Our warehouse customers store heavy pallets in racks over two shifts and cannot find enough drivers.
We want to offer them an autonomous high-lift reach forklift of the 3 t class that works without a person on board.

1. Rated load: 3,000 kg with its centre 600 mm ahead of the fork faces.
2. Racks: set pallets on beams up to 6.0 m high. Pallets of 3,000 kg go up to 4.0 m, and pallets of up to 2,200 kg above that.
3. Headroom: pass doors 3.25 m high. Under a ceiling of the same height, set pallets on beams at 1.5 m.
4. Aisles: turn in 3.2 m, with 200 mm of safety margin included, carrying a pallet 1,000 mm wide and 1,200 mm deep. An 800 mm wide pallet must go down to the floor with the forks drawn in.
5. Width at most 1.6 m. Mass with battery at most 5.2 t, because of upper floors.
6. With 3 t on level floor: travel at 5 km/h and lift at 250 mm/s. With the load low, stop within 2 m from top speed.
7. Navigation: use the reflectors already on site, centred 2.2 m above the floor.
8. People walk in the same aisles. The truck must satisfy ISO 3691-4 and have stop buttons within reach on both sides.
9. Energy: charge from the sites' 80 V, 200 A direct-current chargers in 2 hours at most.
10. Forks must be exchangeable, to ISO 2328 class 3.
11. Floors are smooth, dry, indoor concrete.
12. Volume is 150 trucks a year. Build cost should stay under €55,000 each.
13. We are steel fabricators. All dedicated tooling together may cost €40,000, and we have no press line.

## Design

## What 3 t does to a narrow truck

X points to the fork tips, measured from the steering axis. The load axle lies at 1,500 mm and the drawn-in fork faces at 968 mm, so the load's centre is at 1,568 mm, only 68 mm ahead of the axle. A reach of 720 mm brings the fork faces level with the leg noses and the load 788 mm ahead of the axle.

- Tipping moment, reached out: 3,000 kg × 0.788 m = 2,364 kg m. A 4,660 kg truck balances this only if its own centre of mass stays more than 507 mm behind the load axle.
- Load wheels: at the tipping limit they carry everything, 7,660 kg × 9.81 / 2 = 37.6 kN each.

About 1.1 t of steel slab therefore sits round the battery and drive bay.

## Reaching and lifting: the layouts weighed

| Choice | Alternative | Why it loses |
|---|---|---|
| Whole mast rolls out between the legs | Scissor on the fork carriage | About 200 mm of folded depth moves the drawn-in load from 68 to 268 mm ahead of the axle, and its mass rides up to 6 m |
| Three mast stages | Two stages | Fork surfaces at 6.25 m need 6.16 m of lift: 3.08 m of stroke plus 0.66 m of overlap gives a 3.74 m mast, too high for the door |
| One steered drive wheel | Driven load wheels | The leg has 110 mm between its plates, filled by a 100 mm wheel |
| Lithium iron phosphate battery | Lead-acid | A 2-hour charge needs at least 140 A into 280 Ah, too fast for lead-acid |

Half the width adds up from the inside: 450 mm free, 55 mm reach rail, 15 mm plate, 110 mm wheel space, 15 mm plate and 74 mm bumper. Twice that is 1,438 mm.

## A mast that lifts before it grows

The closed mast is 2,930 mm high. A central cylinder first raises the fork carriage 2,200 mm by chains. Two outer cylinders then push the middle stage 2,270 mm, and chains pull the inner stage twice as far. Total lift is 6,740 mm, from fork surfaces at 90 mm to 6,830 mm.

- Main cylinders: two 56 mm bores give 81 kN at 165 bar. The payload alone needs 2 × 29.4 = 59 kN, which leaves 22 kN: about 17 kN for the stages and carriage, the rest for friction. The 180 bar relief adds 7 kN.
- Central cylinder: its 80 mm bore has slightly more area and does not lift the inner and middle stages. It needs less pressure, so it moves first without a sequence valve.
- Main rods: 45 mm in diameter with 2,308 mm free. As a pinned strut each buckles at about 77 kN, against 44 kN at the 180 bar relief. But both ends are held against turning, the lower by gland and clamped tube, the upper by its bolted socket. Even one such end doubles the load to 2 × 77 = 154 kN, 3.5 times the push; hydraulic cylinders are usually given at least 2.5 times.
- Inner-stage rollers: 29.4 kN × 0.989 m / 0.413 m / 2 = 35 kN each from the payload. The rails are 20 mm thick, and the inner one sees about 100 MPa in bending.

The middle stage must be a closed frame, yet the inner stage has to enter from below. Its lower tie therefore goes on afterwards, with screws and grooved pins.

## Moving the mast, tilt and forks

Two 50/35 mm cylinders move the reach carriage. Between pins they measure 884 to 1,597 mm, inside their 880 to 1,600 mm range. Port relief at 80 bar limits the push to 15.7 kN each; a 35 mm strut 1,600 mm long buckles at about 60 kN.

Tilt needs 29.4 kN × 0.73 m = 21.5 kN m for the payload, and about 1 kN m for forks and frame. Two 56 mm cylinders on a 290 mm lever give 25.7 kN m at 180 bar. Side shift is ±50 mm with 26 kN available; friction is estimated at 15 kN.

## One wheel to drive, steer and brake

- Drive: 760 N m on a 171.5 mm radius gives 4.4 kN. Rolling resistance at 2 % of 75 kN takes 1.5 kN.
- Steering: a 60:1 reducer and a 20:100 gear pair make 300:1. The motor's 4.8 N m becomes 1,440 N m before losses, rated at 1,150. Whether that turns the wheel at standstill under full load is to be tested.
- Brake: 100 N m × 21.1 / 0.1715 m = 12.3 kN. From 7 km/h with 3 t this stops the truck in 1.2 m.

The traction motor stands still on the drive plate, so its cables never twist. A four-point slewing ring carries the gearbox below it. Polyurethane tyres suit smooth, dry concrete.

## Seeing people and reflectors

The lidar stands on an arch, with its window from 2,195 to 2,238 mm. Two safety scanners look out from the drive end's corners and a third under the forks. A pressure-sensitive edge runs round the drive end and part of the way along the legs. Stop buttons sit on both body sides, both mast sides and the console.

## What 150 trucks a year can pay for

Steel moulds for large covers would use up the tooling budget, so hood, shoulders and console are vacuum formed on one-sided tools, and the top cover is flat sheet curved warm over a drum.

| Pieces | Material | Process | What it asks of the shape |
|---|---|---|---|
| Frame, carriages, brackets | Mostly S355 | Cut, some bent, welded | Flat outlines, bores finished after welding |
| Ballast | S235 slab | Cut, drilled | Plain blocks |
| Mast and reach rails | S355 mast profile; the mast needs a stronger steel | Sawn, drilled in jigs | Constant section; reach rails share the outer mast's profile |
| Load-bearing pins and axles | 42CrMo4 | Turned, or sawn from bright bar and ground | Round, few steps |
| Lift cylinders | S355 tube, C45 chromed rod | Sawn, turned, welded | Threaded glands, seal lead-ins |
| Hood, shoulders | ABS, 4 mm | Vacuum formed, trimmed | Draft and round corners |
| Oil tank | HDPE, 5 mm | Rotationally moulded | Even wall, 16 mm outer radii |
| Forks | 42CrMo4 | Bent bar, hooks welded, hardened | Generous heel |
| Bushes, pads | Phosphor bronze | Turned or cut | Grease grooves, wear depth |

Motors, gearbox, slewing ring, the reach, tilt and side-shift cylinders, rollers, valves, battery and most electronics are bought.

## Lines across two strokes

Hoses and harnesses cross above the battery and hang in a loop that the reach stroke opens. They climb behind the mast and run over pulleys on the middle stage and crosshead. The 16 mm lift hose needs a 90 mm bend radius, which sets that pulley's 180 mm tread.

## Building it and getting back in

1. Weld the frame; fit ballast, load wheels and bumper.
2. Raise the drive unit from below; add motors, pump, tank and electrics panel.
3. Roll in the reach carriage; fit its stops and cylinders.
4. Nest the mast stages on the bench, then crane the mast onto the carriage. Two pins hold it upright and its foot is bolted.
5. Slide in the battery from the side; fit arch and covers.

The drive wheel comes off its hub and drops through the floor of the jacked truck. The battery leaves sideways on rollers.

## Check against the brief

1. Rated load: met for lift and tilt force; missed by the mast rails, which need a stronger steel, see below; stability to be tested.
2. Racks: lift met, 6.83 m at the fork surface. Estimated limits with the forks reached out are 3 t to 4.5 m and 2.5 t to full height; to be tested.
3. Headroom: met, 2.93 m. With the forks at 1.65 m the backrest top is at 2.71 m.
4. Aisle: met, 2.82 m: 1.79 m swept by the bumper corner, 0.83 m by the pallet and 0.20 m margin. An 800 mm pallet has 50 mm each side, with side shift centred.
5. Width met, 1.44 m; mass met, 4.66 t.
6. Speed: met drive end first, the way it travels with a load, about 6 km/h at rated motor power. Missed forks first, as it nears a rack: the safety controller allows at most 1.2 m/s, or 4.3 km/h. The buyer must say whether that is enough there. Lift met, 280 mm/s, with 42 of the pump's 46 l/min. Stop: 1.2 m of braking, to be tested with reaction time.
7. Reflectors: height met, 2.2 m lies in the lidar's window; the view of them is open, see below.
8. People: missed forks first. Low forks or a low load hide the third scanner, which limits fork-first travel to 0.3 m/s. With people in the aisle this can't stay: each leg nose needs a scanner that looks past forks and load. Their room beside the load wheels, and the gap in view before a low pallet, have to be worked out. ISO 3691-4: to be tested once they are in. Stop buttons: met, on both sides, 1.32 m up on the body and 1.45 m on the mast.
9. Charging: 280 Ah / 200 A = 1.4 h; the taper at the end is to be tested.
10. Forks: met, class 3 hooks and a carriage 508 mm high.
11. Floor: surface met by the polyurethane tyres; their maker must still confirm 37.6 kN on each load wheel.
12. Volume suits cut plate and formed covers. Cost: not costed, a priced parts list is needed before release; slab ballast, a shared rail profile and bought standard units serve it.
13. Tooling: not costed, toolmakers must still be asked for quotes; one-sided forming tools and a rotational mould serve it. Nothing we make is stamped, so no press line is needed.

Still open:

- The mast hides roughly 85° of the lidar's view. Site plans from the buyer must show enough of the present reflectors to the sides and behind; otherwise a second lidar is needed.
- With 3 t reached out the drive wheel is light and skids at an estimated 2 kN, so speed falls to 0.15 m/s. Rolling resistance takes 1.5 kN of that; if the weighed truck grips no better, it needs more ballast at the drive end.
- Roller contact pressure, estimated at 860 MPa, is too high for these rails: S355 this thick keeps yielding under a roller above about 4 × 345 / √3 = 800 MPa. They need a stronger steel; wear then needs an endurance test.

The model that follows still has no scanners on the legs, and its mast rails are still S355. We will not release the truck before both are put right.

design.py (build123d, millimetres) builds the pieces and their assembly, and ends with product, the parts list, where each made piece names the folder of its shop programs. Its other words: bodies: what moves as one, the first standing still; joins: how the copies of a body hold; joints: a tree, each at 0 in the pose drawn; stops: copies that meet at the end of a range; loops: pins that close a linkage; couples: gears, screws, belts and cables; rolls: how it runs on the floor; cables: drawn only; order: each copy with the way it comes from, and how far; show: about six seconds of the product at work; along: threaded on before the wire is fixed; carries: the load of its use; yearly: how many are made in a year; spec: the ratings, loads, sizes and flows of such a product; drives: what moves each axis; tools: tool points with their payload. Part 1 of 8:

FILE: design.py
"""Driverless 3 t reach truck with a three-stage mast. X points to the fork tips; the origin is on the floor, on the steering axis."""

import math
from functools import cache

from build123d import *


SIDES = (-1, 1)  # near, far
CUT = Mode.SUBTRACT
UP, DOWN, FORE, AFT = (0, 0, 1), (0, 0, -1), (1, 0, 0), (-1, 0, 0)
NEAR, FAR = (0, -1, 0), (0, 1, 0)
PITCH = {3: 0.5, 4: 0.7, 5: 0.8, 6: 1, 8: 1.25, 10: 1.5, 12: 1.75, 16: 2, 18: 1.5, 20: 2.5, 22: 1.5}  # M18 x 1.5 is the oil port, ISO 9974
CLEAR = {3: 3.4, 4: 4.5, 5: 5.5, 6: 6.6, 8: 9, 10: 11, 12: 13.5, 16: 17.5, 20: 22}  # ISO 273

SINK, WEAR, NUT_H = 0.3, 3, 14.8  # a countersunk head under its face, and under a pad's sliding face; ISO 4032 M16

# ---- Frame
LENGTH, WIDTH, LIDAR_TOP = 2458, 1438, 2245
BODY_HALF, SIDE_T = 645, 15
BODY_IN = BODY_HALF - SIDE_T
WHEELBASE, LOAD_WHEEL_D, LOAD_WHEEL_W, LOAD_HUB_D = 1500, 330, 100, 250
LOAD_AXLE_Z = LOAD_WHEEL_D / 2
LEG_ROOT_X, LEG_SLOPE, NOSE_R, LEG_FOOT, LEG_TOP_T = 741, 4.2, 185, 82, 8
LEG_IN, LEG_T = 505, 15
LEG_OUT = LEG_IN + LEG_T
LOAD_WHEEL_Y = (LEG_OUT + BODY_IN) / 2
LOAD_AXLE_D, AXLE_SHIM_T = 30, 1  # thinner or thicker shims take up the welded leg's width
PAN_Z, PAN_T, WHEEL_WELL_D = 118, 10, 384
WHEEL_WAY = (176, 190)  # the well is wider on the near side, so that the wheel comes off its hub and drops out of the jacked truck
PAN_TOP = PAN_Z + PAN_T
SLOT_TOP, SLOT_END, SLOT_ROOF_T = 198, 1305, 8  # the slot along which the scanners look
BULKHEAD_X, BULKHEAD_T, WALL_X, WALL_T, BODY_END = 150, 25, 390, 15, 495  # walls of the battery bay
BAY_X = BULKHEAD_X + BULKHEAD_T
FLOOR_Z, FLOOR_T, DECK_Z, DECK_T = 490, 15, 1380, 10
FLOOR_TOP, DECK_TOP = FLOOR_Z + FLOOR_T, DECK_Z + DECK_T
CHEEK_Y, CHEEK_T, CHEEK_NOSE, CHEEK_TOE, DRIVE_PLATE_T = 230, 25, -170, -140, 25
CHEEK_OUT, DRIVE_TOP = CHEEK_Y + CHEEK_T, FLOOR_Z + DRIVE_PLATE_T
DOOR_OPENING = (179, 485, 386, 1250)
SIDE_STOP_AT, BUTTON_PLATE = (352, 1317), (56, 4)  # a 22 mm button clamps 6 mm at most; its plate is welded in and ground flush
WALL_BALLAST_T, CORNER_BALLAST_T, KEEL_BALLAST_T, KEEL_Z = 65, 180, 185, 303
WALL_BOLTS = [(y, z) for y in (-560, 0, 560) for z in (600, 1200)]
CORNER_BOLTS, LEDGE_RELIEF = [(-90, 290), (90, 290), (0, 400)], (-88, 250)  # the corner ballast leaves room to lift the hood off its pegs
KEEL_BOLTS = [(y, z) for y in (-340, 340) for z in (345, 445)]
POWER_WAY, SIGNAL_WAY, HOSE_WAY = (-115, 1285, -25, 1360), (-300, 1285, -210, 1360), (430, 1280, 605, 1362)  # through the bulkhead
RAM_WAY_HALF, RAM_WAY_Z = 42, (320, 450)  # the reach cylinders' windows in the bulkhead
BUMPER_D, BUMPER_Z, BUMPER_R, BUMPER_CORNER_R, BUMPER_NOSE, BUMPER_JOINT, BUMPER_END = 40, 114, 2100, 120, -250, 30, 1295
BUMPER_Y, BUMPER_CENTRE = (WIDTH - BUMPER_D) / 2, BUMPER_NOSE + BUMPER_R
BENDER_GRIP = 60  # straight between two bends of a tube
BUMPER_SWEEP = math.degrees(math.asin((BUMPER_Y - BUMPER_CORNER_R) / math.hypot(BUMPER_R - BUMPER_CORNER_R, BENDER_GRIP)) - math.atan2(BENDER_GRIP, BUMPER_R - BUMPER_CORNER_R))
CARRIER_T, CARRIER_W, PAN_INSET = 8, 50, 35
BUMPER_CHAMBER, BUMPER_OFFSET, BUMPER_GRIP = 24, 4, 8  # the switching chamber, how far outward it lies, and how deep the foot grips its carrier
NOSE_SCREWS = [(-172, -330), (-172, 330), (-15, -647), (-15, 647)]
SILL_SCREWS = [(x, 647) for x in (230, 720, 1210)]
SKIRT_NOSE, SKIRT_T, SKIRT_BEND_R, SKIRT_FACETS = -204, 4, 6, ((7.5, 184), (19, 298))  # sweep and length from the crease outward: the scanners look along it, and their fields meet behind the bumper
FOOT_AT, FOOT_CLEARANCE = (89, 560), 17

# ---- Battery
BATTERY_X, BATTERY_HALF, BATTERY_Z = (183, 382), 622, (545, 1235)
BATTERY_MID = sum(BATTERY_X) / 2
TRAY_BAR_X, TRAY_BAR_T, TRAY_ROLLER_D, TRAY_ROLLERS = (186, 364), 15, 38, [160 * k - 560 for k in range(8)]
RETAINER_SCREW_Z, GUIDE_Y, GUIDE_T, GUIDE_PLAY = 521, 540, 10, 3
DOOR_T, DOOR_Z = 3, 556
DOOR_SCREWS = [(BATTERY_MID + 55 * s, 574) for s in SIDES]
HANDLE_AT, HANDLE_SIZE, SOCKET_AT = (BATTERY_MID, 1204), (100, 28), (BATTERY_MID, 1060)
SOCKET_SCREWS = [(35 * u, 35 * v) for u in SIDES for v in SIDES]
PLUG_POCKET, PLUG_Z, PLUG_SIZE = (130, 190, 135), 1165, (100, 60)  # in the battery's far top corner, where a hand pulls the plug through the door
PLUG_Y = BATTERY_HALF - PLUG_POCKET[1]

# ---- Covers
COVER_T = 4
HOOD_NOSE, HOOD_FOOT, HOOD_BACK = -208, 203, 126
HOOD_PLAN_R, HOOD_LEAN_R, HOOD_LEAN_Z, HOOD_LEAN = 2100, 4500, 330, 13.2
HOOD_BROW_R, HOOD_TOP_SLOPE, HOOD_CORNER_R, FLANK_DRAFT = 75, 9, 35, 10
SEAM = [(61, HOOD_FOOT), (61, 400), (79, 720), (HOOD_BACK, 1262)]  # between hood and side plate
BROW = [(132, 1317), (BODY_END, 1388)]  # the side plate's top edge
PANEL_Z, PANEL_HALF, PANEL_DEPTH, RAISED_Z, RAISED_HALF, RAISED_DEPTH = 600, (316, 452), 17, 700, (200, 226), 8  # the front's sunk panel and its raised middle; half widths at foot and top
PANEL_END = 1100  # measured along the front from where it begins to lean
RAMP, RUN_OUT, SCOOP_DEPTH, SCOOP_FRONT = 0.35, 0.12, 9, 45  # slopes of the recesses' sides and of their rims
PLINTH_DEPTH, PLINTH_MARGIN, PLINTH_SLOPE, GLUE = 2.5, 16, 0.5, 0.1
SCOOPS = [(475, 765, 68), (765, 1120, 52)]  # in each flank: from, to, distance from the seam
VENT_AT, VENT_STEP, VENTS, VENT_SIZE, VENT_SLOPE = (-40, 731), (3, 43), 5, (100, 22), 11
SCANNER_NOTCH, CONSOLE_NOTCH = (-103, -55, 252), (52, 212)
HOOD_SCREW, SHOULDER_SCREW, TAB_REACH, TAB_W, TAB_T = (-29.7, 747), (343, 1380.7), 22, 40, 6  # on the flank; on the side
SHOULDER_TOP_Y, COVER_WASHER = 575, (5.3, 15, 1.2)  # each shoulder's second screw, and the washers that spread the screws' load
HOOD_PEG_ANGLE, HOOD_PEG_INSET, LEDGE_Z, LEDGE_T, LEDGE_W = 8.6, 66, 209, 8, 70  # the hood's foot drops onto two pegs behind the skirt
HOOD_PEG = (16, 10, 18)  # its bar, and its spigot's diameter and length
BADGE_Z, BADGE = 1150, [(118, -80), (310, 26), (322, 82), (146, 82), (104, 50)]
FASCIA = [(468, HOOD_FOOT + 1), (349, 309, 25)]
LIGHT_STRIP = [(452, HOOD_FOOT + 4), (335, 283), (-335, 283), (-452, HOOD_FOOT + 4), (-430, HOOD_FOOT + 4), (-331, 271), (331, 271), (430, HOOD_FOOT + 4)]
LOWER_STRIP = [(305, 213), (345, 237), (328, 237), (300, 223)]
TRIM_T = 3
CREST_X, CREST_Z, CREST_R, SHOULDER_IN, SHOULDER_DRAFT, COVER_END = 485, 1460, 1900, 516, 3, 499
COVER_RIB_Y, COVER_RIB_T, COVER_SCREW_ANGLES = 330, 12, (2, 9)
CONSOLE_T = 3
CONSOLE_BASE, CONSOLE_TOP = (56, -208, 325, 208), (95, -180, 290, 180, 1462)
DISPLAY_FOOT, DISPLAY_SLOPE, DISPLAY_SIZE = (80, 1428), 36, (210, 92, 10)
DISPLAY_SCREWS = [(-80, 0), (80, 0)]
CONSOLE_FITTINGS = [(170, -152), (212, -152), (256, -152), (230, 152)]  # pendant socket, reset, stop
CONSOLE_SCREWS = [(x, 218 * s) for x in (170, 310) for s in SIDES]

# ---- Arch
POST_Y, POST_X, POST_T, POST_KNEE_Z, POST_ARM, POST_BACK_SLOPE = 470, (395, 495), 4, 1750, 222, 13
ARCH_SLOPE, ARCH_SECTION, ARCH_WALL, ARCH_SOCKET, ARCH_STRAIGHT, ARCH_CORNER_R, ARCH_CORNER = 24, (80, 40), 3, 10, 8, 320, 70
POST_INSIDE = ARCH_SECTION[0] + 0.4
POST_FOOT_SCREWS = [(x, 62 * s) for x in (375, 475) for s in SIDES]
CROWN_T, CROWN_HALF, CROWN_END = 5, 170, 105
LIDAR_POSTS, LIDAR_SCREWS = [(52 * u, 52 * v) for u in SIDES for v in SIDES], [(0, -30), (0, 30)]
LIDAR_H, PLATFORM_T, AERIAL_BOSS_H = 100, 6, 8
PLATFORM_Z = LIDAR_TOP - LIDAR_H - PLATFORM_T
SPOT_SIZE, STIRRUP_DEPTH = (140, 56, 66), 58
CROWN_SPOTS = [((-15, -20, 1890), 0, 30), ((-45, 95, 1872), -60, 90)]  # middle, roll, dip
SIDE_SPOT_AT, SIDE_SPOT_DIP, SPOT_PLATE_T = (410, 1862), 35, 6
SCANNER_AT, SCANNER_Z, SCANNER_TURN, SCANNER_HALF = (-68, 574), (141, 184, 228), 45, 30  # each faces its corner, so that its 270 degrees run from along the skirt to along the leg
LOAD_SCANNER_Z, SCANNER_PLATE_T, SCANNER_PLATE_SCREWS = 66, 6, (-44, 44)  # a third one stands on the reach carriage's nose and looks under the forks

# ---- Drive unit
DRIVE_WHEEL_D, DRIVE_WHEEL_W, DRIVE_RIM_D, WHEEL_FLANGE_Y = 343, 125, 270, 42
DRIVE_AXLE_Z = DRIVE_WHEEL_D / 2
LAY_Y, HELICAL_RATIO, BEVEL_RATIO, GEARBOX_TOP = 102, 3.25, 6.5, 425
MODULE, RING_TEETH, PINION_TEETH, RING_GEAR_T, PINION_W, BACKLASH = 3, 100, 20, 25, 30, 0.2
STEER_Y = -MODULE * (RING_TEETH + PINION_TEETH) / 2
SLEW_Z, SLEW_BORE, SLEW_RACE, SLEW_OD = GEARBOX_TOP + RING_GEAR_T, 170, 232, 290
MOTOR_SPIGOT, TRACTION_LENGTH, PUMP_MOTOR_LENGTH, STEER_SPIGOT, STEER_SHAFT = 100, 345, 370, 70, 32
PINION_HUB, PINION_KEY, END_WASHER = (52, 65), (10, 8, 63), (8.4, 42, 4)  # the hub's diameter and length; key DIN 6885
RING_HRC, PINION_HRC = 52, 60  # the ring's teeth are induction hardened 1.5 deep, the pinion is case hardened 0.6 deep; both run in grease
BRAKE_D, BRAKE_H, BRAKE_SEAT = 190, 72.5, 66
MOTOR_BOLTS, MOTOR_LUG_T = [(88 * u, 88 * v) for u in SIDES for v in SIDES], 15
STEER_BOLTS = [(42 * u, 42 * v) for u in SIDES for v in SIDES]
HOME_SWITCH_AT = (0, 172)
ANGLE_ENCODER_TURN, ANGLE_ENCODER_SCREWS = 72, [(-46, 0), (46, 0)]  # round the ring gear, which it reads by a gear of its own

# ---- Oil supply and electrics
PUMP_AT, CRADLE_T, CRADLE_H, CRADLE_HALF, MOUNT_H = (36, 432), 10, 165, 125, 30
CRADLE_FEET = [(55 * u, 152 * v) for u in SIDES for v in SIDES]
PUMP_Z = FLOOR_TOP + MOUNT_H + CRADLE_H
PUMP_SCREWS = [(0, -58), (0, 58)]
STAY_T, STAY_MOUNTS, STAY_DROP, STAY_SCREWS = 6, (-135, 135), 42, [(42, -74), (42, 74)]  # two more mounts hold the motor's top to the bulkhead: it moves 0.3 mm in the hardest stop
SHELF_SWEEP, TANK_LEAN = 12, 6  # the tank's front follows the shelf's edge and leans with the hood
TANK_Y, TANK_W, TANK_H, TANK_WALL, TANK_R = -430, 336, 420, 5, 16
BREATHER_AT, FILTER_AT, FILTER_HOLE, FILTER_SCREWS = (-40, 10), (8, -89), 72, [(-52, 0), (52, 0)]  # the oil returns outboard and is drawn inboard; the filter's hole is the cleaning opening
SUCTION_AT, SUCTION_THREAD, SUCTION_PITCH, SUCTION_BORE, SUCTION_HOSE = (-85, 58), 47.8, 2.31, 32, 42  # G 1 1/2, ISO 228
SUCTION_HOLE, SUCTION_BOSS = 60, (80, 10, 15)  # the strainer screws from outside into a boss that is spin-welded to the wall: its flange, and how far it stands out and in
STRAP_X, STRAP_T, STRAP_FOOT, TANK_STOPS = 105, 2, 18, (330, 470)
STRAP_SCREWS = [(STRAP_X, TANK_Y + s * (TANK_W / 2 + STRAP_FOOT)) for s in SIDES]
TANK_TOP = FLOOR_TOP + TANK_H
VALVE_AT, VALVE_SCREWS, PRESSURE_PORTS = (430, 1165), [(-140, 0), (140, 0)], [(60, 50, 45), (95, 50, 45)]
RELIEF = {"pump": 210, "lift": 180, "reach out": 80, "reach in": 150}  # bar
FAN_AT, FAN_GUARD_T, FAN_SCREWS = (30, 555, 820), 2, [(52.5 * u, 52.5 * v) for u in SIDES for v in SIDES]
HORN_AT = (215, 760)
PANEL_T, PANEL_SPAN = 8, (-605, 935, 200, 1372)
PANEL_FACE = BULKHEAD_X - PANEL_T
PANEL_SCREWS = [(y, z) for y in (-590, -270, 185) for z in (950, 1255)]
DEVICES = {  # y, z, width, height, depth
    "Traction inverter": (-155, 1125, 200, 230, 70), "Pump inverter": (65, 1125, 200, 230, 70), "Steering drive": (-370, 1000, 160, 100, 50),
    "Converter": (-335, 1160, 90, 150, 50), "Navigation computer": (-505, 1318, 180, 95, 60), "Safety controller": (-360, 1318, 95, 95, 75),
    "Radio": (-525, 1010, 100, 70, 32), "Contactor": (35, 1315, 90, 80, 70), "Main fuse": (135, 1315, 70, 100, 35), "Branch fuses": (-162, 1320, 76, 76, 30),
    "Key relay": (-180, 972, 76, 66, 45), "Valve driver": (65, 972, 150, 66, 40)}
BOARD_AT, BOARD_SIZE, BOARD_T, STANDOFF_H = (-500, 1160), (160, 100), 1.6, 10
BOARD_TERMINALS = {**{name: (22 * k - 55, 40) for k, name in enumerate(("supply", "safety", "computer", "display", "radio", "mast"))},
                   **{name: (22 * k - 55, -40) for k, name in enumerate(("fan", "horn", "spots", "beacons", "near turn", "far turn"))}, "signals": (70, 0)}
BOARD_HOLES = [(75 * u, 45 * v) for u in (-1, 0, 1) for v in SIDES]

# ---- Reach carriage
REACH = 720  # it brings the forks' faces level with the legs' noses
RAIL_H, RAIL_WALL, RAIL_GAP = 55, 20, 5
REACH_RAIL_Z, REACH_RAIL_END, REACH_ROLLERS = 177.5, 1645, (245, 820)
REACH_PLATE_T = 25
REACH_PLATE_Y = LEG_IN - RAIL_H - RAIL_GAP - REACH_PLATE_T
REACH_BASE_Z, REACH_BASE_T, REACH_TAIL, REACH_WALL_X, REACH_WALL_T = 50, 20, 205, 497, 15
MAST_Z, REACH_NOSE = REACH_BASE_Z + REACH_BASE_T, 788
TRUNNION_AT, TRUNNION_D, TRUNNION_PAD_T, PIN_SINK = (683, 873), 50, 20, 5
REACH_RAM_Y, REACH_RAM_BASE, REACH_RAM_EYE = 487, (774, 520), (-95, 358)
REACH_RAM = (50, 35)  # bore and rod: at its port relief it pushes 16 kN, against 60 kN that buckle the rod
PIN_D, LONG_PIN, SHORT_PIN, FLAG_T, FLAG_REACH, LUG_T, EYE_W = 25, 114, 62, 4, 28, 15, 30
TILT_FLAG_TURN = 45  # the flags of the tilt cylinders' base pins lean up, so that their screws pass behind the crosshead's axle
CLEVIS_T, CLEVIS_H, CLEVIS_DEPTH, CLEVIS_W = 8, 106, 92, 64
BUFFER_AT, STOP_SCREWS = (330, 170), (-35, 35)
MAST_BOLTS = [(545, y) for y in (-215, -132, 132, 215)]
MANIFOLD_AT, MANIFOLD_SCREWS = (640, 690), [(-50, 0), (50, 0)]
REACH_ENCODER_AT, LIFT_ENCODER_AT, FREE_ENCODER_AT, REACH_WIRE_Z = (275, -260), (560, -20), (690, -109), 142

# ---- Mast: outer, middle and inner stage, flush at the front
MAST_FRONT, MAST_HALF, RAIL_W, FOOT_T, RAIL_TOP = 773, 395, (175, 160, 145), (15, 15, 30), (2930, 2915, 2900)
RAIL_Y = [MAST_HALF - k * (RAIL_H + RAIL_GAP) for k in range(4)]
RAIL_BACK, RAIL_X = [MAST_FRONT - w for w in RAIL_W], [MAST_FRONT - w / 2 for w in RAIL_W]
RAIL_Z = [MAST_Z + sum(FOOT_T[:k + 1]) for k in range(3)]
STAGE_STROKE, FREE_LIFT, FORKS_RAISED = 2270, 2200, 95
STAGE_ROLLERS = [None, (156, 600), (165, 578)]  # as far apart as the strokes allow
STUD_HOLE, STUD_SEAT, STUD_COLLAR, RACE_W, ROLLER_W, ROLLER_PLAY, PAD_T = 25, 50, 4.8, 28, 33, 0.4, 6
SHIM_T = 1  # behind each roller; thinner or thicker ones set the side play
RAIL_CAP_T, RAIL_CAP_LAP, RAIL_SCREW_INSET = 15, 4, 30  # caps shut the middle and inner rails 7 above the rollers' highest place, so that a landed load cannot lift its rollers out
RAIL_NIPPLE_AT = (672, 2893)
TIE_T, HEAD_PLATE_T, HEAD_TUBE_WALL, HEAD_LUG_T, HEAD_LUG_W, HEAD_GUSSET_T, ANCHOR_LUG_W = 12, 20, 6, 35, 36, 25, 44
HEAD_TUBE_AT, HEAD_TUBE, APRON_X, APRON_Z, APRON_END, APRON_T, APRON_NOTCH = (436, 2862), 80, 445, 2662, 518, 8, (125, 2745)
CROSS_TUBE_AT, CROSS_TUBE_D, CROSS_TUBE_WALL = (456, 2158), 76, 6
CROSS_TUBE_HALF = MAST_HALF + HEAD_PLATE_T + 6
GUARD_Z, GUARD_T, GUSSET_Y = 2298, 15, (110, 276)
INNER_TIES, COLLAR_Z = (1240, 1960, 2830), 1250
LOWER_TIE_T, LOWER_TIE_TOP, LOWER_TIE_NOTCH_Z = 10, 250, 195  # the middle stage's lower tie, as deep as the inner stage's chain lugs allow; it goes on after that stage has passed
LOWER_TIE_Y, LOWER_TIE_DOWELS, LOWER_TIE_SCREWS, TIE_DOWEL = 323, (120, 234), (148, 177, 206), (12, 28)  # in line with the rails' webs, clear of the rollers' track; the dowels carry the joint's moment, and are grooved so that they cannot work out
MAIN_RAM_AT, FREE_RAM_X = (562, 314), 702
MAIN_RAM, FREE_RAM = (56, 45, STAGE_STROKE), (80, 60, FREE_LIFT / 2)  # bore, rod, stroke
RAM_WALL, RAM_BASE_H, RAM_SPIGOT, PISTON_H, PISTON_RECESS, GLAND_NOSE, GLAND_FLANGE, PORT_Z, SEAL_H, LIP = 6, 60, 10, 40, 5, 35, 22, 40, 7, 0.4
SPOT_FACE, PISTON_SEAT, BONDED_SEAL_T, BURST_VALVE_H = (25, 2.5), 19, 1.5, 38  # round the oil port; the piston screw's seat
LEAD_IN, LEAD_ANGLE, THROAT_H, THREAD_Z, VENT_Z = 4, 15, 2, 10, 13  # the seals' lead-in on heads and rods, ISO 5597; the head's plain throat, thread and air vent, above the tube's end
RAM_BRACKET_Z, LUG_H, SOCKET_H, SOCKET_FLOOR, CLAMP_Z, CLAMP_W, CLAMP_T, SADDLE_T = 2680, 25, 120, 80, 2426, 66, 3, 20
SHEAVE_TREAD, SHEAVE_FLANGE, SHEAVE_W, SHEAVE_BORE, SPACER_W = 96, 124, 40, 35, 3  # ISO 4347 asks for a tread of five pitches
CHAIN_H, CHAIN_D, TAKE_UP = 18, 13, 45
SHEAVE_R, KEEPER_R, KEEPER_D, KEEPER_LEAN = (SHEAVE_TREAD + CHAIN_H) / 2, 75, 12, 20  # a keeper over each sheave holds a slack chain between the flanges
PULLEY_R, PULLEY_W, PULLEY_BORE, MAST_PULLEY_TREAD, MAST_PULLEY_W = 62, 61, 20, 180, 72  # the lift hose, EN 857 2SC DN 10, may be bent to a radius of 90
SHEAVE_BEARING = (SHEAVE_BORE, 62, 36)
SHEAVE_SPAN = SHEAVE_BEARING[2] + 2 * SPACER_W
SHEAVE_FORK = SHEAVE_SPAN + 2 * SHIM_T + 0.5  # between top tie and cheek; thinner or thicker shims take up 2 mm of weld pull either way
TOP_TIE_X, LOWER_TIE_X = RAIL_BACK[1] - TIE_T, RAIL_BACK[1] - LOWER_TIE_T
MAIN_SHEAVE_AT, MAIN_PULLEY_Z, INNER_ANCHOR_Z = (TOP_TIE_X - SHEAVE_FORK / 2, 193, 2790), 2800, 260
CROSSHEAD_Z, CROSSHEAD_IN, CROSSHEAD_T = 1535, 31.2, 15
FREE_SHEAVE_AT = (FREE_RAM_X, CROSSHEAD_IN + CROSSHEAD_T + SHEAVE_SPAN / 2, CROSSHEAD_Z + 75)
FREE_PULLEY_Z = FREE_SHEAVE_AT[2] + 95
BEACON_AT, TURN_LAMP_AT, MAST_STOP_AT = (657, 2493), (690, 1878), (682, 1445)
MAST_STOP_SCREWS = [(-17, 58), (17, 58), (0, -58)]

# ---- Fork carriage
CARRIAGE_T, CARRIAGE_ROLLERS, CARRIAGE_FACE, CARRIAGE_PLATE_T, CARRIAGE_LUG_Z = 25, (285, 735), 779, 15, 310
CARRIAGE_LUG_T, CARRIAGE_LUG_DEPTH, CARRIAGE_LUG_WAIST, CARRIAGE_LUG_R = 35, 42, 19, 90  # the waist passes the free cylinder's collar and the crosshead
CARRIAGE_Y = RAIL_Y[3] - CARRIAGE_T
TILT_AT, TILT_SHAFT_D, TILT_SHAFT_HALF, BUSH_OD, BOSS_R = (838, 680), 60, 365, 66, 43
TILT_RAM_Y, TILT_RAM_BASE, TILT_RAM_EYE, TILT_DOWN, TILT_UP = 153, (655, 390), (845, 390), 2, 4
SHIFT, SHIFT_RAM_Z, RIB_Y, RIB_T = 50, 530, 275, 25
SHIFT_RAM, SHIFT_BARREL_D, ARM_HALF, TILT_WEB_T, TILT_WEB_Z, ARM_SPACER_T = (50, 25), 60, 36, 6, (345, 640), 5  # bore and rod: it pulls 26 kN, and 3 t slide with 15 kN on the greased bushes and pads
BOSS_H, BOSS_LEAN, BOSS_BACK = 60, 20, 50  # the fork bar stands close before the bushes, so their bosses have their metal above, below and behind
TILT_SHIM, TILT_END_PLAY = (60, 75, 1.5), 0.2  # thinner or thicker shims take up the weld pull of carriage and tilt frame
SET_SCREW_SINK = 8
FORK_SECTION, FORK_LENGTH, FORK_Y, FORK_Z = (125, 45), 1220, 156, 140
FORK_HEEL_R, FORK_TAPER, FORK_TIP, HOOK_DEPTH, HOOK_LIP, HOOK_H = 45, (320, 12), 5, 40, 17, (23, 38)  # the heel's centre line; the hooks are to ISO 2328 class 3A, lower and upper
FORK_BACK = BUMPER_NOSE - BUMPER_D / 2 + LENGTH - FORK_LENGTH - FORK_SECTION[1]
APRON_HALF, LIP_T, FORK_BAR_H = 380, 20, 95
FORK_BAR_Z = (FORK_Z + 76, FORK_Z + 76 + 508)  # ISO 2328 class 3A
FRAME_BACK = FORK_BACK - 2 * LIP_T
RUB_BAR_Z, RUB_PAD_T, RUB_BAR_T, RUB_BAR_H = 283, 10, 20, 80  # the fork bar is left bare where the pads slide
RUB_PADS, RUB_PAD_SCREWS = (-135, 135), (-35, 35)
SHIFT_HOOK_T, SHIFT_HOOK_LIP, SHIFT_HOOK_PLAY, SHIFT_HOOK_TOP = 20, 20, 0.5, 364  # two hooks hold the lower fork bar to the pads when the forks are set down: 6 kN each
SHIFT_HOOK_SCREWS = [(827, 300), (827, 345)]
TIP_POCKET, LEAD_GROOVE = (1085, 1215, 32, 22), (6, 8)  # from, to, width, depth; the sensor's lead is potted in a groove in the fork's far side
BACKREST_X, BACKREST_Z, BACKREST_BAR, BACKREST_R, BACKREST_RAIL_Z, BACKREST_BARS = 942, (510, 1242), (10, 40), 105, 840, (-262, -88, 88, 262)
BACKREST_Y, BACKREST_SLAT = APRON_HALF + LIP_T, (25, 8)
BACKREST_BOLTS = [(901, 545), (901, 635)]
CAMERA_SCREWS, DIVERTER_AT, DIVERTER_SCREWS = (-52, 52), (-10, 600), [(-48, 0), (48, 0)]
NODE_AT, NODE_SIZE, NODE_SCREWS, NODE_WAY = (0, 425), (140, 70, 32), [(-80, 0), (80, 0)], (-62, 482, 62, 508)  # the carriage's I/O module, and the slot for its leads
NODE_PLUG_Z, NODE_PLUGS = 20, {name: 15 * k - 56 for k, name in enumerate(("near tilt", "harness", "near tip", "camera", "far tip", "diverter", "shift", "far tilt"))}


def sin(a):
    return math.sin(math.radians(a))


def cos(a):
    return math.cos(math.radians(a))


def tan(a):
    return math.tan(math.radians(a))


def circle(d, count, start=0):
    """A bolt circle."""
    return [(d / 2 * cos(start + 360 * k / count), d / 2 * sin(start + 360 * k / count)) for k in range(count)]


SLEW_OUTER_BOLTS, SLEW_INNER_BOLTS, WHEEL_BOLTS, BRAKE_SCREWS = circle(264, 6), circle(198, 8, 22.5), circle(120, 6), circle(170, 3, 90)
SLEW_DOWEL_ANGLE, SLEW_DOWEL_SLOT = 30, 13  # the ring takes its second dowel in a slot that points to the first
SLEW_DOWELS, DOWEL = circle(264, 2, SLEW_DOWEL_ANGLE), (12, 40)  # with the gearbox's pilot they centre the input pinion on the motor
ANGLE_ENCODER_PLACE = Rot(0, 0, ANGLE_ENCODER_TURN) * Pos(-STEER_Y, 0, DRIVE_TOP)


# ================================================================ Features

def outline(*corners, mode=Mode.ADD):
    """A closed outline in the sketch; a corner's third number is its radius."""
    face = Face(Wire.make_polygon([c[:2] for c in corners]))
    for x, y, r in (c for c in corners if len(c) > 2):
        face = face.fillet_2d(r, [face.vertices().sort_by_distance((x, y, 0))[0]])
    add(face, mode=mode)


def mirrored(half):
    """An outline's right half, followed by its left."""
    return [*half, *((-c[0], *c[1:]) for c in half[::-1])]


def span(x0, y0, x1, y1, r=0, mode=Mode.ADD):
    with Locations(((x0 + x1) / 2, (y0 + y1) / 2)):
        RectangleRounded(abs(x1 - x0), abs(y1 - y0), r, mode=mode) if r else Rectangle(abs(x1 - x0), abs(y1 - y0), mode=mode)


def holes(d, *points):
    with Locations(*points):
        Circle(d / 2, mode=CUT)


def moved(points, by):
    return [(p[0] + by[0], p[1] + by[1]) for p in points]


def block(x0, x1, y0, y1, z0, z1, r=0, mode=Mode.ADD):
    """A block, its upright edges rounded by r."""
    solid = Solid.make_box(x1 - x0, y1 - y0, z1 - z0, Plane((x0, y0, z0)))
    add(solid.fillet(r, solid.edges().filter_by(Axis.Z)) if r else solid, mode=mode)


def rod(d, z0, z1, *points, mode=Mode.ADD):
    add([Solid.make_cylinder(d / 2, z1 - z0, Plane((*p, z0))) for p in points or [(0, 0)]], mode=mode)


def turned(*profile, mode=Mode.ADD):
    """A body of revolution about Z through (diameter, z); a third number is a chamfer."""
    corners, points = [Vector(p[0] / 2, 0, p[1]) for p in profile], []
    for k, p in enumerate(profile):
        ways = (corners[k - 1], corners[(k + 1) % len(corners)])
        points += [corners[k] + (w - corners[k]).normalized() * p[2] for w in ways] if len(p) > 2 else [corners[k]]
    add(Solid.revolve(Face(Wire.make_polygon(points)), 360, Axis.Z), mode=mode)


def hexagon(flats, z0, z1, mode=Mode.ADD):
    add(Solid.extrude(Face(Wire.make_polygon([(*p, z0) for p in circle(flats / cos(30), 6)])), (0, 0, z1 - z0)), mode=mode)


def drilled(d, depth):
    """A blind hole down from each location, ending in the drill's point."""
    turned((0, 0), (d, 0), (d, -depth), (0, -depth - d / 2 / tan(59)), mode=CUT)


def tapped(d, depth):
    """A blind thread down from each location, drilled three pitches deeper."""
    drilled(round(d - PITCH[d], 1), depth + 3 * PITCH[d])
    rod(d, -depth, 0, mode=CUT)


def countersunk(d, depth, sink=SINK):
    """A hole for an ISO 10642 screw, whose head lies under the face."""
    top = 2.24 * d + 2 * sink
    turned((0, 0), (top, 0), (CLEAR[d], (CLEAR[d] - top) / 2), (CLEAR[d], -depth), (0, -depth), mode=CUT)


def walk(start, heading, legs, t=0):
    """Follows straights (a length) and bends (angle to the left, inner radius); t thick metal lies to the left. Gives each leg's start, heading, centre and angle, and the end."""
    here, out = Vector(start), []
    for leg in legs:
        way = Vector(cos(heading), sin(heading))
        if isinstance(leg, tuple):
            centre = here + way.rotate(Axis.Z, 90) * (leg[1] + t if leg[0] > 0 else -leg[1])
            out.append((here, heading, centre, leg[0]))
            here, heading = centre + (here - centre).rotate(Axis.Z, leg[0]), heading + leg[0]
        else:
            out.append((here, heading, None, 0))
            here = here + way * leg
    return [*out, (here, heading, None, 0)]


def track(start, heading, legs, t=0, inset=0):
    """The edges of that walk, set in to the left."""
    steps, edges = walk(start, heading, legs, t), []
    for (a, ha, centre, angle), (b, hb, _, _) in zip(steps, steps[1:]):
        a, b = a + Vector(-sin(ha), cos(ha)) * inset, b + Vector(-sin(hb), cos(hb)) * inset
        edges.append(Edge.make_three_point_arc(a, centre + (a - centre).rotate(Axis.Z, angle / 2), b) if angle else Edge.make_line(a, b))
    return edges


def band(start, heading, legs, t, inner, outer):
    """The face between two tracks."""
    a, b = track(start, heading, legs, t, inner), track(start, heading, legs, t, outer)
    return Face(Wire([*a, *b, Edge.make_line(a[0] @ 0, b[0] @ 0), Edge.make_line(a[-1] @ 1, b[-1] @ 1)]))


def folded(fold, width):
    """Bent sheet: fold is (thickness, start, heading, legs) in XY; the width lies about Z = 0."""
    t, start, heading, legs = fold
    extrude(band(start, heading, legs, t, 0, t), amount=width / 2, both=True)


def angle_fold(t, a, b):
    """An angle with leg a along X and leg b along Y, its heel at the origin."""
    return t, (0, b), -90, [b - 2.5 * t, (90, 1.5 * t), a - 2.5 * t]


def pierce(d, way, *points, depth=40, mode=CUT):
    """Holes through sheet, along a way, about each point."""
    add([Solid.make_cylinder(d / 2, depth, Plane(Vector(p) - Vector(way) * (depth / 2), z_dir=way)) for p in points], mode=mode)


# ================================================================ Places

def at(point, z_dir=UP, x_dir=None):
    return Location(Plane(point, x_dir=x_dir, z_dir=z_dir))


def sideways(x, y, z):
    """Sketch X is the truck's X, sketch Y is up; the thickness grows toward the near side."""
    return at((x, y, z), NEAR, FORE)


def lengthwise(y, t, x=0, z=0):
    """A pair of such plates with their inner faces y from the middle."""
    return [sideways(x, -y, z), sideways(x, y + t, z)]


def crosswise(x, y=0, z=0):
    """Sketch X is the truck's Y, sketch Y is up; the thickness grows toward the forks."""
    return at((x, y, z), FORE, FAR)


def facing(x, y, z):
    """On a wall of the drive bay, looking at the hood."""
    return at((x, y, z), AFT, NEAR)


def level(z, t, x=0, y=0):
    """A level plate that is drawn for the far side: turned over for the near side, and as drawn."""
    return [at((x, -y, z + t), DOWN, FORE), Pos(x, y, z)]


def outward(x, y, z):
    """A pair that points out of both sides, upright."""
    return [at((x, s * y, z), (0, s, 0), (-s, 0, 0)) for s in SIDES]


def inward(x, y, z):
    return [at((x, s * y, z), (0, -s, 0), (s, 0, 0)) for s in SIDES]


def heel(point, a, b):
    """An angle with its legs along a and b."""
    return at(point, Vector(a).cross(Vector(b)), a)


def over(places, points, z=0):
    """A pattern on each of the places."""
    return [place * Pos(*p, z) for place in places for p in points]


FLIP = Rot(180, 0, 0)


# ================================================================ Frame: S355 plate, MAG welded

def leg_nose(inset):
    """Where the leg's top edge begins, and the corner that its nose rounds off."""
    r = NOSE_R - inset
    corner_z = LOAD_AXLE_Z + r * tan(45 - LEG_SLOPE / 2)
    return (LEG_ROOT_X, corner_z + (WHEELBASE + r - LEG_ROOT_X) * tan(LEG_SLOPE)), (WHEELBASE + r, corner_z, r)


def side_plate_top(gap=0):
    """The edge that hood and shoulder meet."""
    (x0, z0), (x1, z1) = BROW
    return [*((x - gap, z) for x, z in SEAM[1:]), (x0 - gap, z0 + gap, 60), (x1, z1 + gap)]


@cache
def make_side_plate():
    root, nose = leg_nose(0)
    with BuildPart() as p:
        with BuildSketch():
            outline((SEAM[0][0], SLOT_TOP), *side_plate_top(), (BODY_END, 472, 300), root, nose, (nose[0], LEG_FOOT), (SLOT_END + 35, LEG_FOOT), (SLOT_END, PAN_Z - 4), (SLOT_END, SLOT_TOP, 8))
            span(*DOOR_OPENING, 8, CUT)
            holes(BUTTON_PLATE[0], SIDE_STOP_AT)
            holes(LOAD_AXLE_D + 0.3, (WHEELBASE, LOAD_AXLE_Z))
        extrude(amount=SIDE_T)
    return p.part


@cache
def make_button_plate():
    with BuildPart() as p:
        with BuildSketch():
            Circle(BUTTON_PLATE[0] / 2 - 0.1)
            holes(22.5, (0, 0))
        extrude(amount=BUTTON_PLATE[1])
    return p.part


@cache
def make_leg_plate():
    root, nose = leg_nose(LEG_TOP_T)
    with BuildPart() as p:
        with BuildSketch():
            outline((BAY_X, LEG_FOOT), (BAY_X, 300), (LEG_ROOT_X - 60, 300, 30), root, nose, (nose[0], LEG_FOOT))
            holes(LOAD_AXLE_D + 0.3, (WHEELBASE, LOAD_AXLE_Z))
        extrude(amount=LEG_T)
    return p.part


LEG_TOP_RUN = (WHEELBASE + (NOSE_R - LEG_TOP_T) * sin(LEG_SLOPE) - LEG_ROOT_X) / cos(LEG_SLOPE)
LEG_TOP_FOLD = (LEG_TOP_T, (0, 0), -LEG_SLOPE, [LEG_TOP_RUN, (LEG_SLOPE - 90, NOSE_R - LEG_TOP_T), LOAD_AXLE_Z - LEG_FOOT])


@cache
def make_leg_top():
    with BuildPart() as p:
        folded(LEG_TOP_FOLD, BODY_IN - LEG_IN)
    return p.part


@cache
def make_slot_roof():
    with BuildPart() as p:
        with BuildSketch():
            span(0, 0, SLOT_END - BAY_X, BODY_IN - LEG_OUT)
        extrude(amount=SLOT_ROOF_T)
    return p.part


@cache
def make_slot_end():
    with BuildPart() as p:
        with BuildSketch():
            Rectangle(BODY_IN - LEG_OUT, SLOT_TOP - PAN_TOP)
        extrude(amount=SLOT_ROOF_T)
    return p.part


@cache
def make_sill():
    with BuildPart() as p:
        with BuildSketch():
            span(BAY_X, LEG_OUT, SLOT_END, BUMPER_Y - PAN_INSET)
            holes(8, *SILL_SCREWS)
        extrude(amount=PAN_T)
    return p.part


def bumper_path(start):
    """The bumper's centre line round the drive end, from x = start on the far side."""
    run = start - BUMPER_CENTRE + (BUMPER_R - BUMPER_CORNER_R) * cos(BUMPER_SWEEP) - BENDER_GRIP * sin(BUMPER_SWEEP)
    corner = (90 - BUMPER_SWEEP, BUMPER_CORNER_R)
    return (start, BUMPER_Y), 180, [run, corner, BENDER_GRIP, (2 * BUMPER_SWEEP, BUMPER_R), BENDER_GRIP, corner, run]


SCANNER_HEELS = [Pos(SCANNER_AT[0], s * SCANNER_AT[1]) * Rot(0, 0, 90 - s * (90 - SCANNER_TURN)) * Pos(0, -SCANNER_HALF) for s in SIDES]
SCANNER_FOOT = [tuple(q.position)[:2] for q in over(SCANNER_HEELS, [(17 * u, -28) for u in SIDES])]


@cache
def make_floor_pan():
    rim = track(*bumper_path(BAY_X), inset=PAN_INSET)
    with BuildPart() as p:
        with BuildSketch():
            make_face([*rim, Edge.make_line(rim[-1] @ 1, rim[0] @ 0)])
            holes(WHEEL_WELL_D, (0, 0))
            span(-WHEEL_WAY[0], -WHEEL_WAY[1], BAY_X + 30, 0, 20, CUT)
            holes(8, *NOSE_SCREWS)
            holes(CLEAR[16], *((FOOT_AT[0], s * FOOT_AT[1]) for s in SIDES))
            holes(6, *SCANNER_FOOT)
        extrude(amount=PAN_T)
    return p.part


(SKIRT_SWEEP, SKIRT_INNER), (SKIRT_WING, SKIRT_OUTER) = SKIRT_FACETS
SKIRT_KNEE = (SKIRT_WING - SKIRT_SWEEP, SKIRT_BEND_R)
SKIRT_LEGS = [SKIRT_OUTER, SKIRT_KNEE, SKIRT_INNER, (2 * SKIRT_SWEEP, SKIRT_BEND_R), SKIRT_INNER, SKIRT_KNEE, SKIRT_OUTER]
SKIRT_CREASE = walk((0, 0), 270 - SKIRT_WING, SKIRT_LEGS, SKIRT_T)[3][2]
SKIRT_FOLD = (SKIRT_T, (SKIRT_BEND_R + SKIRT_T - SKIRT_CREASE.X, -SKIRT_CREASE.Y), 270 - SKIRT_WING, SKIRT_LEGS)


@cache
def make_skirt():
    with BuildPart() as p:
        folded(SKIRT_FOLD, HOOD_FOOT - PAN_TOP)
    return p.part


ENCODER_SCREWS = [(0, -50), (0, 50)]
STAY_FEET = [(PUMP_AT[1] + y, PUMP_Z + PUMP_MOTOR_LENGTH + STAY_T - STAY_DROP) for y in STAY_MOUNTS]
FAN_FOOT = [(FAN_AT[1] + 28, FAN_AT[2] + 40 * s) for s in SIDES]


@cache
def make_bulkhead():
    with BuildPart() as p:
        with BuildSketch():
            outline(*mirrored([(215, FLOOR_Z - 12, 30), (215, PAN_TOP), (LEG_OUT, PAN_TOP), (LEG_OUT, SLOT_TOP), (BODY_IN, SLOT_TOP), (BODY_IN, DECK_Z)]))
            for s in SIDES:
                span(s * (REACH_RAM_Y - RAM_WAY_HALF), RAM_WAY_Z[0], s * (REACH_RAM_Y + RAM_WAY_HALF), RAM_WAY_Z[1], 15, CUT)
            for way in (POWER_WAY, SIGNAL_WAY, HOSE_WAY):
                span(*way, 15, CUT)
            holes(CLEAR[20], *KEEL_BOLTS)
            holes(8, *PANEL_SCREWS, *moved(VALVE_SCREWS, VALVE_AT), *STAY_FEET, HORN_AT, *((s * BUFFER_AT[0], BUFFER_AT[1]) for s in SIDES))
            holes(6, *FAN_FOOT)
        extrude(amount=BULKHEAD_T)
    return p.part


@cache
def make_cheek():
    with BuildPart() as p:
        with BuildSketch():
            outline((CHEEK_TOE, PAN_TOP), (BULKHEAD_X, PAN_TOP), (BULKHEAD_X, FLOOR_Z), (CHEEK_NOSE, FLOOR_Z), (CHEEK_NOSE, HOOD_FOOT + 60), (CHEEK_TOE, HOOD_FOOT + 10, 20))
            holes(CLEAR[20], *CORNER_BOLTS)
        extrude(amount=CHEEK_T)
    return p.part


@cache
def make_drive_plate():
    with BuildPart() as p:
        with BuildSketch():
            span(CHEEK_NOSE, -CHEEK_OUT, BULKHEAD_X, CHEEK_OUT)
            holes(MOTOR_SPIGOT, (0, 0))  # H7 for the motor's spigot
            holes(STEER_SPIGOT, (0, STEER_Y), tuple(ANGLE_ENCODER_PLACE.position)[:2])
            holes(CLEAR[12], *SLEW_OUTER_BOLTS)
            holes(DOWEL[0], *SLEW_DOWELS)
            holes(10, *MOTOR_BOLTS)
            holes(8, *moved(STEER_BOLTS, (0, STEER_Y)), STRAP_SCREWS[1])
            holes(6, *(tuple(q.position)[:2] for q in over([ANGLE_ENCODER_PLACE], ANGLE_ENCODER_SCREWS)))
            holes(12, HOME_SWITCH_AT)
        extrude(amount=DRIVE_PLATE_T)
    return p.part


def shelf_edge(y):
    return CHEEK_NOSE + 2 + (y - CHEEK_OUT) * tan(SHELF_SWEEP)


@cache
def make_shelf():
    with BuildPart() as p:
        with BuildSketch():
            outline((shelf_edge(CHEEK_OUT), CHEEK_OUT), (BULKHEAD_X, CHEEK_OUT), (BULKHEAD_X, BODY_IN), (70, BODY_IN), (shelf_edge(600), 600, 35))
            holes(8, *moved(CRADLE_FEET, PUMP_AT), (STRAP_X, -STRAP_SCREWS[0][1]))
        extrude(amount=FLOOR_T)
    return p.part


@cache
def make_reach_lug():
    """It runs on under the shelf to the bulkhead, as a rib."""
    top, root = FLOOR_Z - REACH_RAM_EYE[1], BULKHEAD_X - REACH_RAM_EYE[0]
    with BuildPart() as p:
        with BuildSketch():
            outline((-34, -32, 28), (32, -32, 28), (32, 50, 20), (root, RAM_WAY_Z[1] + 3 - REACH_RAM_EYE[1]), (root, top), (-10, top))
            holes(PIN_D, (0, 0))
            holes(6, (0, FLAG_REACH))
        extrude(amount=LUG_T)
    return p.part


@cache
def make_battery_floor():
    y0, y1 = REACH_RAM_Y - 40, REACH_RAM_Y + 40
    half = [(BODY_IN, 0), (BODY_IN, BODY_END - 5 - BAY_X), (y1, BODY_END - 5 - BAY_X), (y1, WALL_X - BAY_X, 10), (y0, WALL_X - BAY_X, 10), (y0, BODY_END - 5 - BAY_X)]
    with BuildPart() as p:
        with BuildSketch():
            outline(*((c[1], c[0], *c[2:]) for c in mirrored(half)))
        extrude(amount=FLOOR_T)
    return p.part


def wall_outline(half, top):
    """Front wall and its ballast, notched for the cables of the near post and for the hoses."""
    y0, z0, y1, _ = HOSE_WAY
    outline((-half, FLOOR_TOP), (half, FLOOR_TOP), (half, top), (y1, top), (y1, z0, 15), (y0, z0, 15), (y0, top),
            (35 - POST_Y, top), (35 - POST_Y, z0, 15), (-35 - POST_Y, z0, 15), (-35 - POST_Y, top), (-half, top))


@cache
def make_front_wall():
    with BuildPart() as p:
        with BuildSketch():
            wall_outline(BODY_IN, DECK_Z)
            holes(12, *WALL_BOLTS)
        extrude(amount=WALL_T)
    return p.part


@cache
def make_wall_ballast():
    with BuildPart() as p:
        with BuildSketch():
            wall_outline(BODY_IN - 8, DECK_Z - 8)
            holes(CLEAR[12], *WALL_BOLTS)
        extrude(amount=WALL_BALLAST_T)
    return p.part


@cache
def make_corner_ballast():
    with BuildPart() as p:
        with BuildSketch():
            x0, z0, x1, z1 = -138, LEDGE_Z + 19, BULKHEAD_X - 16, FLOOR_Z - 8
            outline((x0, LEDGE_RELIEF[1], 12), (*LEDGE_RELIEF, 8), (LEDGE_RELIEF[0], z0, 8), (x1, z0, 12), (x1, z1, 12), (x0, z1, 12))
        extrude(amount=CORNER_BALLAST_T)
        with Locations(*over([Pos()], CORNER_BOLTS, CORNER_BALLAST_T), *(Pos(*q) * FLIP for q in CORNER_BOLTS)):
            tapped(20, 40)
    return p.part


@cache
def make_keel_ballast():
    depth = BODY_END - 8 - BAY_X
    with BuildPart() as p:
        with BuildSketch():
            outline(*((c[1], c[0], *c[2:]) for c in mirrored([(150, 25, 20), (200, 0), (410, 0, 10), (410, depth, 10)])))
        extrude(amount=KEEL_BALLAST_T)
        with Locations(*(at((0, y, z - KEEL_Z), AFT) for y, z in KEEL_BOLTS)):
            tapped(20, 40)
    return p.part


@cache
def make_deck():
    with BuildPart() as p:
        with BuildSketch():
            span(BULKHEAD_X, -BODY_IN, BODY_END, BODY_IN)
            span(190, -185, 375, 185, 20, CUT)
            for s in SIDES:
                span(POST_X[0] + 20, s * (POST_Y - 28), POST_X[1] - 20, s * (POST_Y + 28), 15, CUT)
                holes(10, *moved(POST_FOOT_SCREWS, (0, s * POST_Y)))
            holes(5, *CONSOLE_SCREWS)
        extrude(amount=DECK_T)
    return p.part


def crest(inset, x):
    """The height of the covers' top, or of a surface under it."""
    return CREST_Z - CREST_R + math.sqrt((CREST_R - inset) ** 2 - (x - CREST_X) ** 2)


def cover_screw_places(y, inset):
    return [at((CREST_X - (CREST_R - inset) * sin(a), y, CREST_Z - CREST_R + (CREST_R - inset) * cos(a)), (-sin(a), 0, cos(a))) for a in COVER_SCREW_ANGLES]


@cache
def make_cover_rib():
    x0, x1 = BULKHEAD_X + 10, BODY_END - 15
    with BuildPart() as p:
        with BuildSketch():
            with BuildLine():
                ThreePointArc(*((x, crest(COVER_T, x)) for x in (x0, (x0 + x1) / 2, x1)))
                Polyline((x1, crest(COVER_T, x1)), (x1, DECK_TOP), (x0, DECK_TOP), (x0, crest(COVER_T, x0)))
            make_face()
        extrude(amount=COVER_RIB_T)
        with Locations(*(sideways(0, 0, 0).inverse() * q * Pos(0, 0, 0.1) for q in cover_screw_places(-COVER_RIB_T / 2, COVER_T))):
            tapped(5, 12)
    return p.part

@cache
def make_back_plate():
    top = CREST_Z - COVER_T - 1
    with BuildPart() as p:
        with BuildSketch():
            outline(*mirrored([(BODY_IN, DECK_Z), (BODY_IN, BROW[1][1] + 2), (BODY_HALF - 6, BROW[1][1] + 2), (BODY_HALF - 6, top - 7, HOOD_CORNER_R - COVER_T), (SHOULDER_IN, top)]))
        extrude(amount=COVER_END - BODY_END)
    return p.part


@cache
def make_hood_tab():
    with BuildPart() as p:
        with BuildSketch(Plane.YZ):
            outline((-TAB_REACH, 0), (12, 0), (12, TAB_T), (-TAB_REACH - TAB_T * tan(FLANK_DRAFT), TAB_T))
        extrude(amount=TAB_W / 2, both=True)
        rod(5, 0, TAB_T, mode=CUT)
    return p.part


@cache
def make_hood_peg():
    seat = LEDGE_Z - 2 - PAN_TOP
    with BuildPart() as p:
        turned((0, 0), (HOOD_PEG[0], 0), (HOOD_PEG[0], seat), (HOOD_PEG[1], seat), (HOOD_PEG[1], seat + HOOD_PEG[2], 2), (0, seat + HOOD_PEG[2]))
    return p.part


@cache
def make_shoulder_tab():
    with BuildPart() as p:
        with BuildSketch():
            outline(*mirrored([(TAB_W / 2, -TAB_REACH), (TAB_W / 2, 12, 8)]))
            holes(5, (0, 0))
        extrude(amount=TAB_T)
    return p.part


@cache
def make_tray_bar():
    axle = BATTERY_Z[0] - TRAY_ROLLER_D / 2
    with BuildPart() as p:
        with BuildSketch():
            span(-BODY_IN, FLOOR_TOP, BODY_IN, BATTERY_Z[0] - 7)
            for y in TRAY_ROLLERS:
                span(y - 6.2, axle - 6, y + 6.2, BATTERY_Z[0], mode=CUT)
        extrude(amount=TRAY_BAR_T)
        with Locations(*(at((s * BODY_IN, RETAINER_SCREW_Z, TRAY_BAR_T / 2), (s, 0, 0)) for s in SIDES)):
            tapped(8, 24)
    return p.part


def channel(width, length):
    """Hot-rolled mast profile, with flanges as thick as its web"""
    with BuildSketch() as s:
        span(-width / 2, 0, width / 2, RAIL_H)
        span(RAIL_WALL - width / 2, RAIL_WALL, width / 2 - RAIL_WALL, RAIL_H, mode=CUT)
    extrude(s.sketch, amount=length)


ROLLER_D = [w - 2 * RAIL_WALL - ROLLER_PLAY for w in RAIL_W]
STOP_X = REACH_ROLLERS[1] + REACH + ROLLER_D[0] / 2
STOP_W, STOP_T = 30, 25
STOP_DOWEL = (0, 0, STOP_X + STOP_W / 2 - BAY_X)


@cache
def make_reach_rail():
    """It fits either leg, so it has two seats for the load axle's screw."""
    with BuildPart() as p:
        channel(RAIL_W[0], REACH_RAIL_END - BAY_X)
        pierce(12, FAR, *((z, RAIL_WALL / 2, STOP_DOWEL[2]) for z in STOP_SCREWS))
        pierce(DOWEL[0], FAR, STOP_DOWEL)
        with Locations(*(at((s * (REACH_RAIL_Z - LOAD_AXLE_Z), RAIL_WALL, WHEELBASE - BAY_X), FAR) for s in SIDES)):
            countersunk(8, RAIL_WALL)
    return p.part


@cache
def make_reach_stop():
    with BuildPart() as p:
        with BuildSketch():
            RectangleRounded(STOP_W, 110, 4)
            holes(CLEAR[12], *((0, z) for z in STOP_SCREWS))
            holes(DOWEL[0] + 0.03, (0, 0))  # the dowel takes the cylinder's push
        extrude(amount=STOP_T)
    return p.part


def safety_edge():
    """The bumper's section, +X outward: a pressure-sensitive rubber edge, whose slit foot is drawn a little closer than its carrier."""
    Circle(BUMPER_D / 2)
    holes(BUMPER_CHAMBER, (BUMPER_OFFSET, 0))
    span(-BUMPER_D, 0.2 - CARRIER_T / 2, BUMPER_GRIP - BUMPER_D / 2, CARRIER_T / 2 - 0.2, mode=CUT)


@cache
def make_nose_bumper():
    start, heading, legs = bumper_path(BUMPER_JOINT)
    with BuildPart() as p:
        with BuildSketch(Plane((*start, 0), x_dir=FAR, z_dir=AFT)):
            safety_edge()
        sweep(path=Wire(track(start, heading, legs)))
    return p.part


@cache
def make_nose_carrier():
    with BuildPart() as p:
        with BuildSketch():
            add(band(*bumper_path(BUMPER_JOINT), 0, BUMPER_D / 2 - BUMPER_GRIP, BUMPER_D / 2 + CARRIER_W))
            holes(CLEAR[8], *NOSE_SCREWS)
        extrude(amount=CARRIER_T)
    return p.part


@cache
def make_side_bumper():
    with BuildPart() as p:
        with BuildSketch():
            safety_edge()
        extrude(amount=BUMPER_END - BUMPER_JOINT - 2)
    return p.part


@cache
def make_side_carrier():
    with BuildPart() as p:
        with BuildSketch():
            span(BUMPER_JOINT + 2, BUMPER_Y - BUMPER_D / 2 - CARRIER_W, BUMPER_END - 5, BUMPER_Y - BUMPER_D / 2 + BUMPER_GRIP)
            holes(CLEAR[8], *SILL_SCREWS)
        extrude(amount=CARRIER_T)
    return p.part


@cache
def make_bumper_plug():
    with BuildPart() as p:
        rod(BUMPER_D, 0, 14)
        fillet(p.edges().sort_by(Axis.Z)[-1], 12)
        with Locations((BUMPER_OFFSET, 0)):
            turned((0, -15), (BUMPER_CHAMBER + 1, -15, 1), (BUMPER_CHAMBER + 1, 0), (0, 0))
    return p.part


@cache
def make_anti_tip_foot():
    height = PAN_Z - FOOT_CLEARANCE
    with BuildPart() as p:
        turned((0, 0), (78, 0, 1), (78, height - 55), (58, height, 5), (0, height))
        with Locations(FLIP):
            tapped(16, 28)
    return p.part


# ================================================================ Load wheels

WHEEL_BEARING, WHEEL_BEARING_GAP, TYRE_BAND_T, TYRE_PRESS, N7 = (50, 110, 27), 22, 6, 0.35, 0.03  # N7: how far a seat is under its bearing
HUB_HALF = WHEEL_BEARING_GAP / 2 + WHEEL_BEARING[2]
AXLE_HALF = (BODY_IN - LEG_OUT) / 2


def tyre(d, rim, width):
    """The polyurethane tread of a press-on tyre."""
    foot = rim + 2 * TYRE_BAND_T
    turned((foot, -width / 2), (d - 12, -width / 2), (d, 8 - width / 2), (d, width / 2 - 8), (d - 12, width / 2), (foot, width / 2))


@cache
def make_tyre_band(rim, width):
    bore = rim + TYRE_PRESS - 0.09  # it is sold at the rim's nominal size, and drawn nearly as the rim stretches it
    with BuildPart() as p:
        turned((bore, -width / 2), (rim + 2 * TYRE_BAND_T, -width / 2), (rim + 2 * TYRE_BAND_T, width / 2), (bore, width / 2))
    return p.part


@cache
def make_load_tyre():
    with BuildPart() as p:
        tyre(LOAD_WHEEL_D, LOAD_HUB_D, LOAD_WHEEL_W)
    return p.part


@cache
def make_load_hub():
    od, w, gap = WHEEL_BEARING[1] - N7, LOAD_WHEEL_W / 2, WHEEL_BEARING_GAP / 2
    half = [(od - 12, gap), (od, gap), (od, HUB_HALF, 1), (LOAD_HUB_D - 50, HUB_HALF), (LOAD_HUB_D - 30, w), (LOAD_HUB_D + TYRE_PRESS, w, 1)]
    with BuildPart() as p:
        turned(*half, *((c[0], -c[1], *c[2:]) for c in half[::-1]))
    return p.part


@cache
def make_load_axle():
    """Its screw holds it against the reach rail and squeezes nothing else; the outer thread takes a puller."""
    inner, outer, d = -AXLE_HALF - LEG_T, AXLE_HALF + SIDE_T + 1, LOAD_AXLE_D - 0.04
    with BuildPart() as p:
        turned((0, inner), (d, inner, 1), (d, outer, 1), (0, outer))
        with Locations(Pos(0, 0, outer), Pos(0, 0, inner) * FLIP):
            tapped(8, 20)
    return p.part


@cache
def make_wheel_spacer():
    """Two of them butt in the middle of the wheel, so that no end thrust passes through the balls; they leave the bearings 0.2 of play."""
    bore, seat, collar, end = LOAD_AXLE_D + 0.05, WHEEL_BEARING[0] - 0.01, HUB_HALF + 0.1, AXLE_HALF - AXLE_SHIM_T
    with BuildPart() as p:
        turned((bore, 0, 0.5), (seat, 0, 1), (seat, collar), (60, collar), (60, end, 0.5), (bore, end, 0.5))
    return p.part
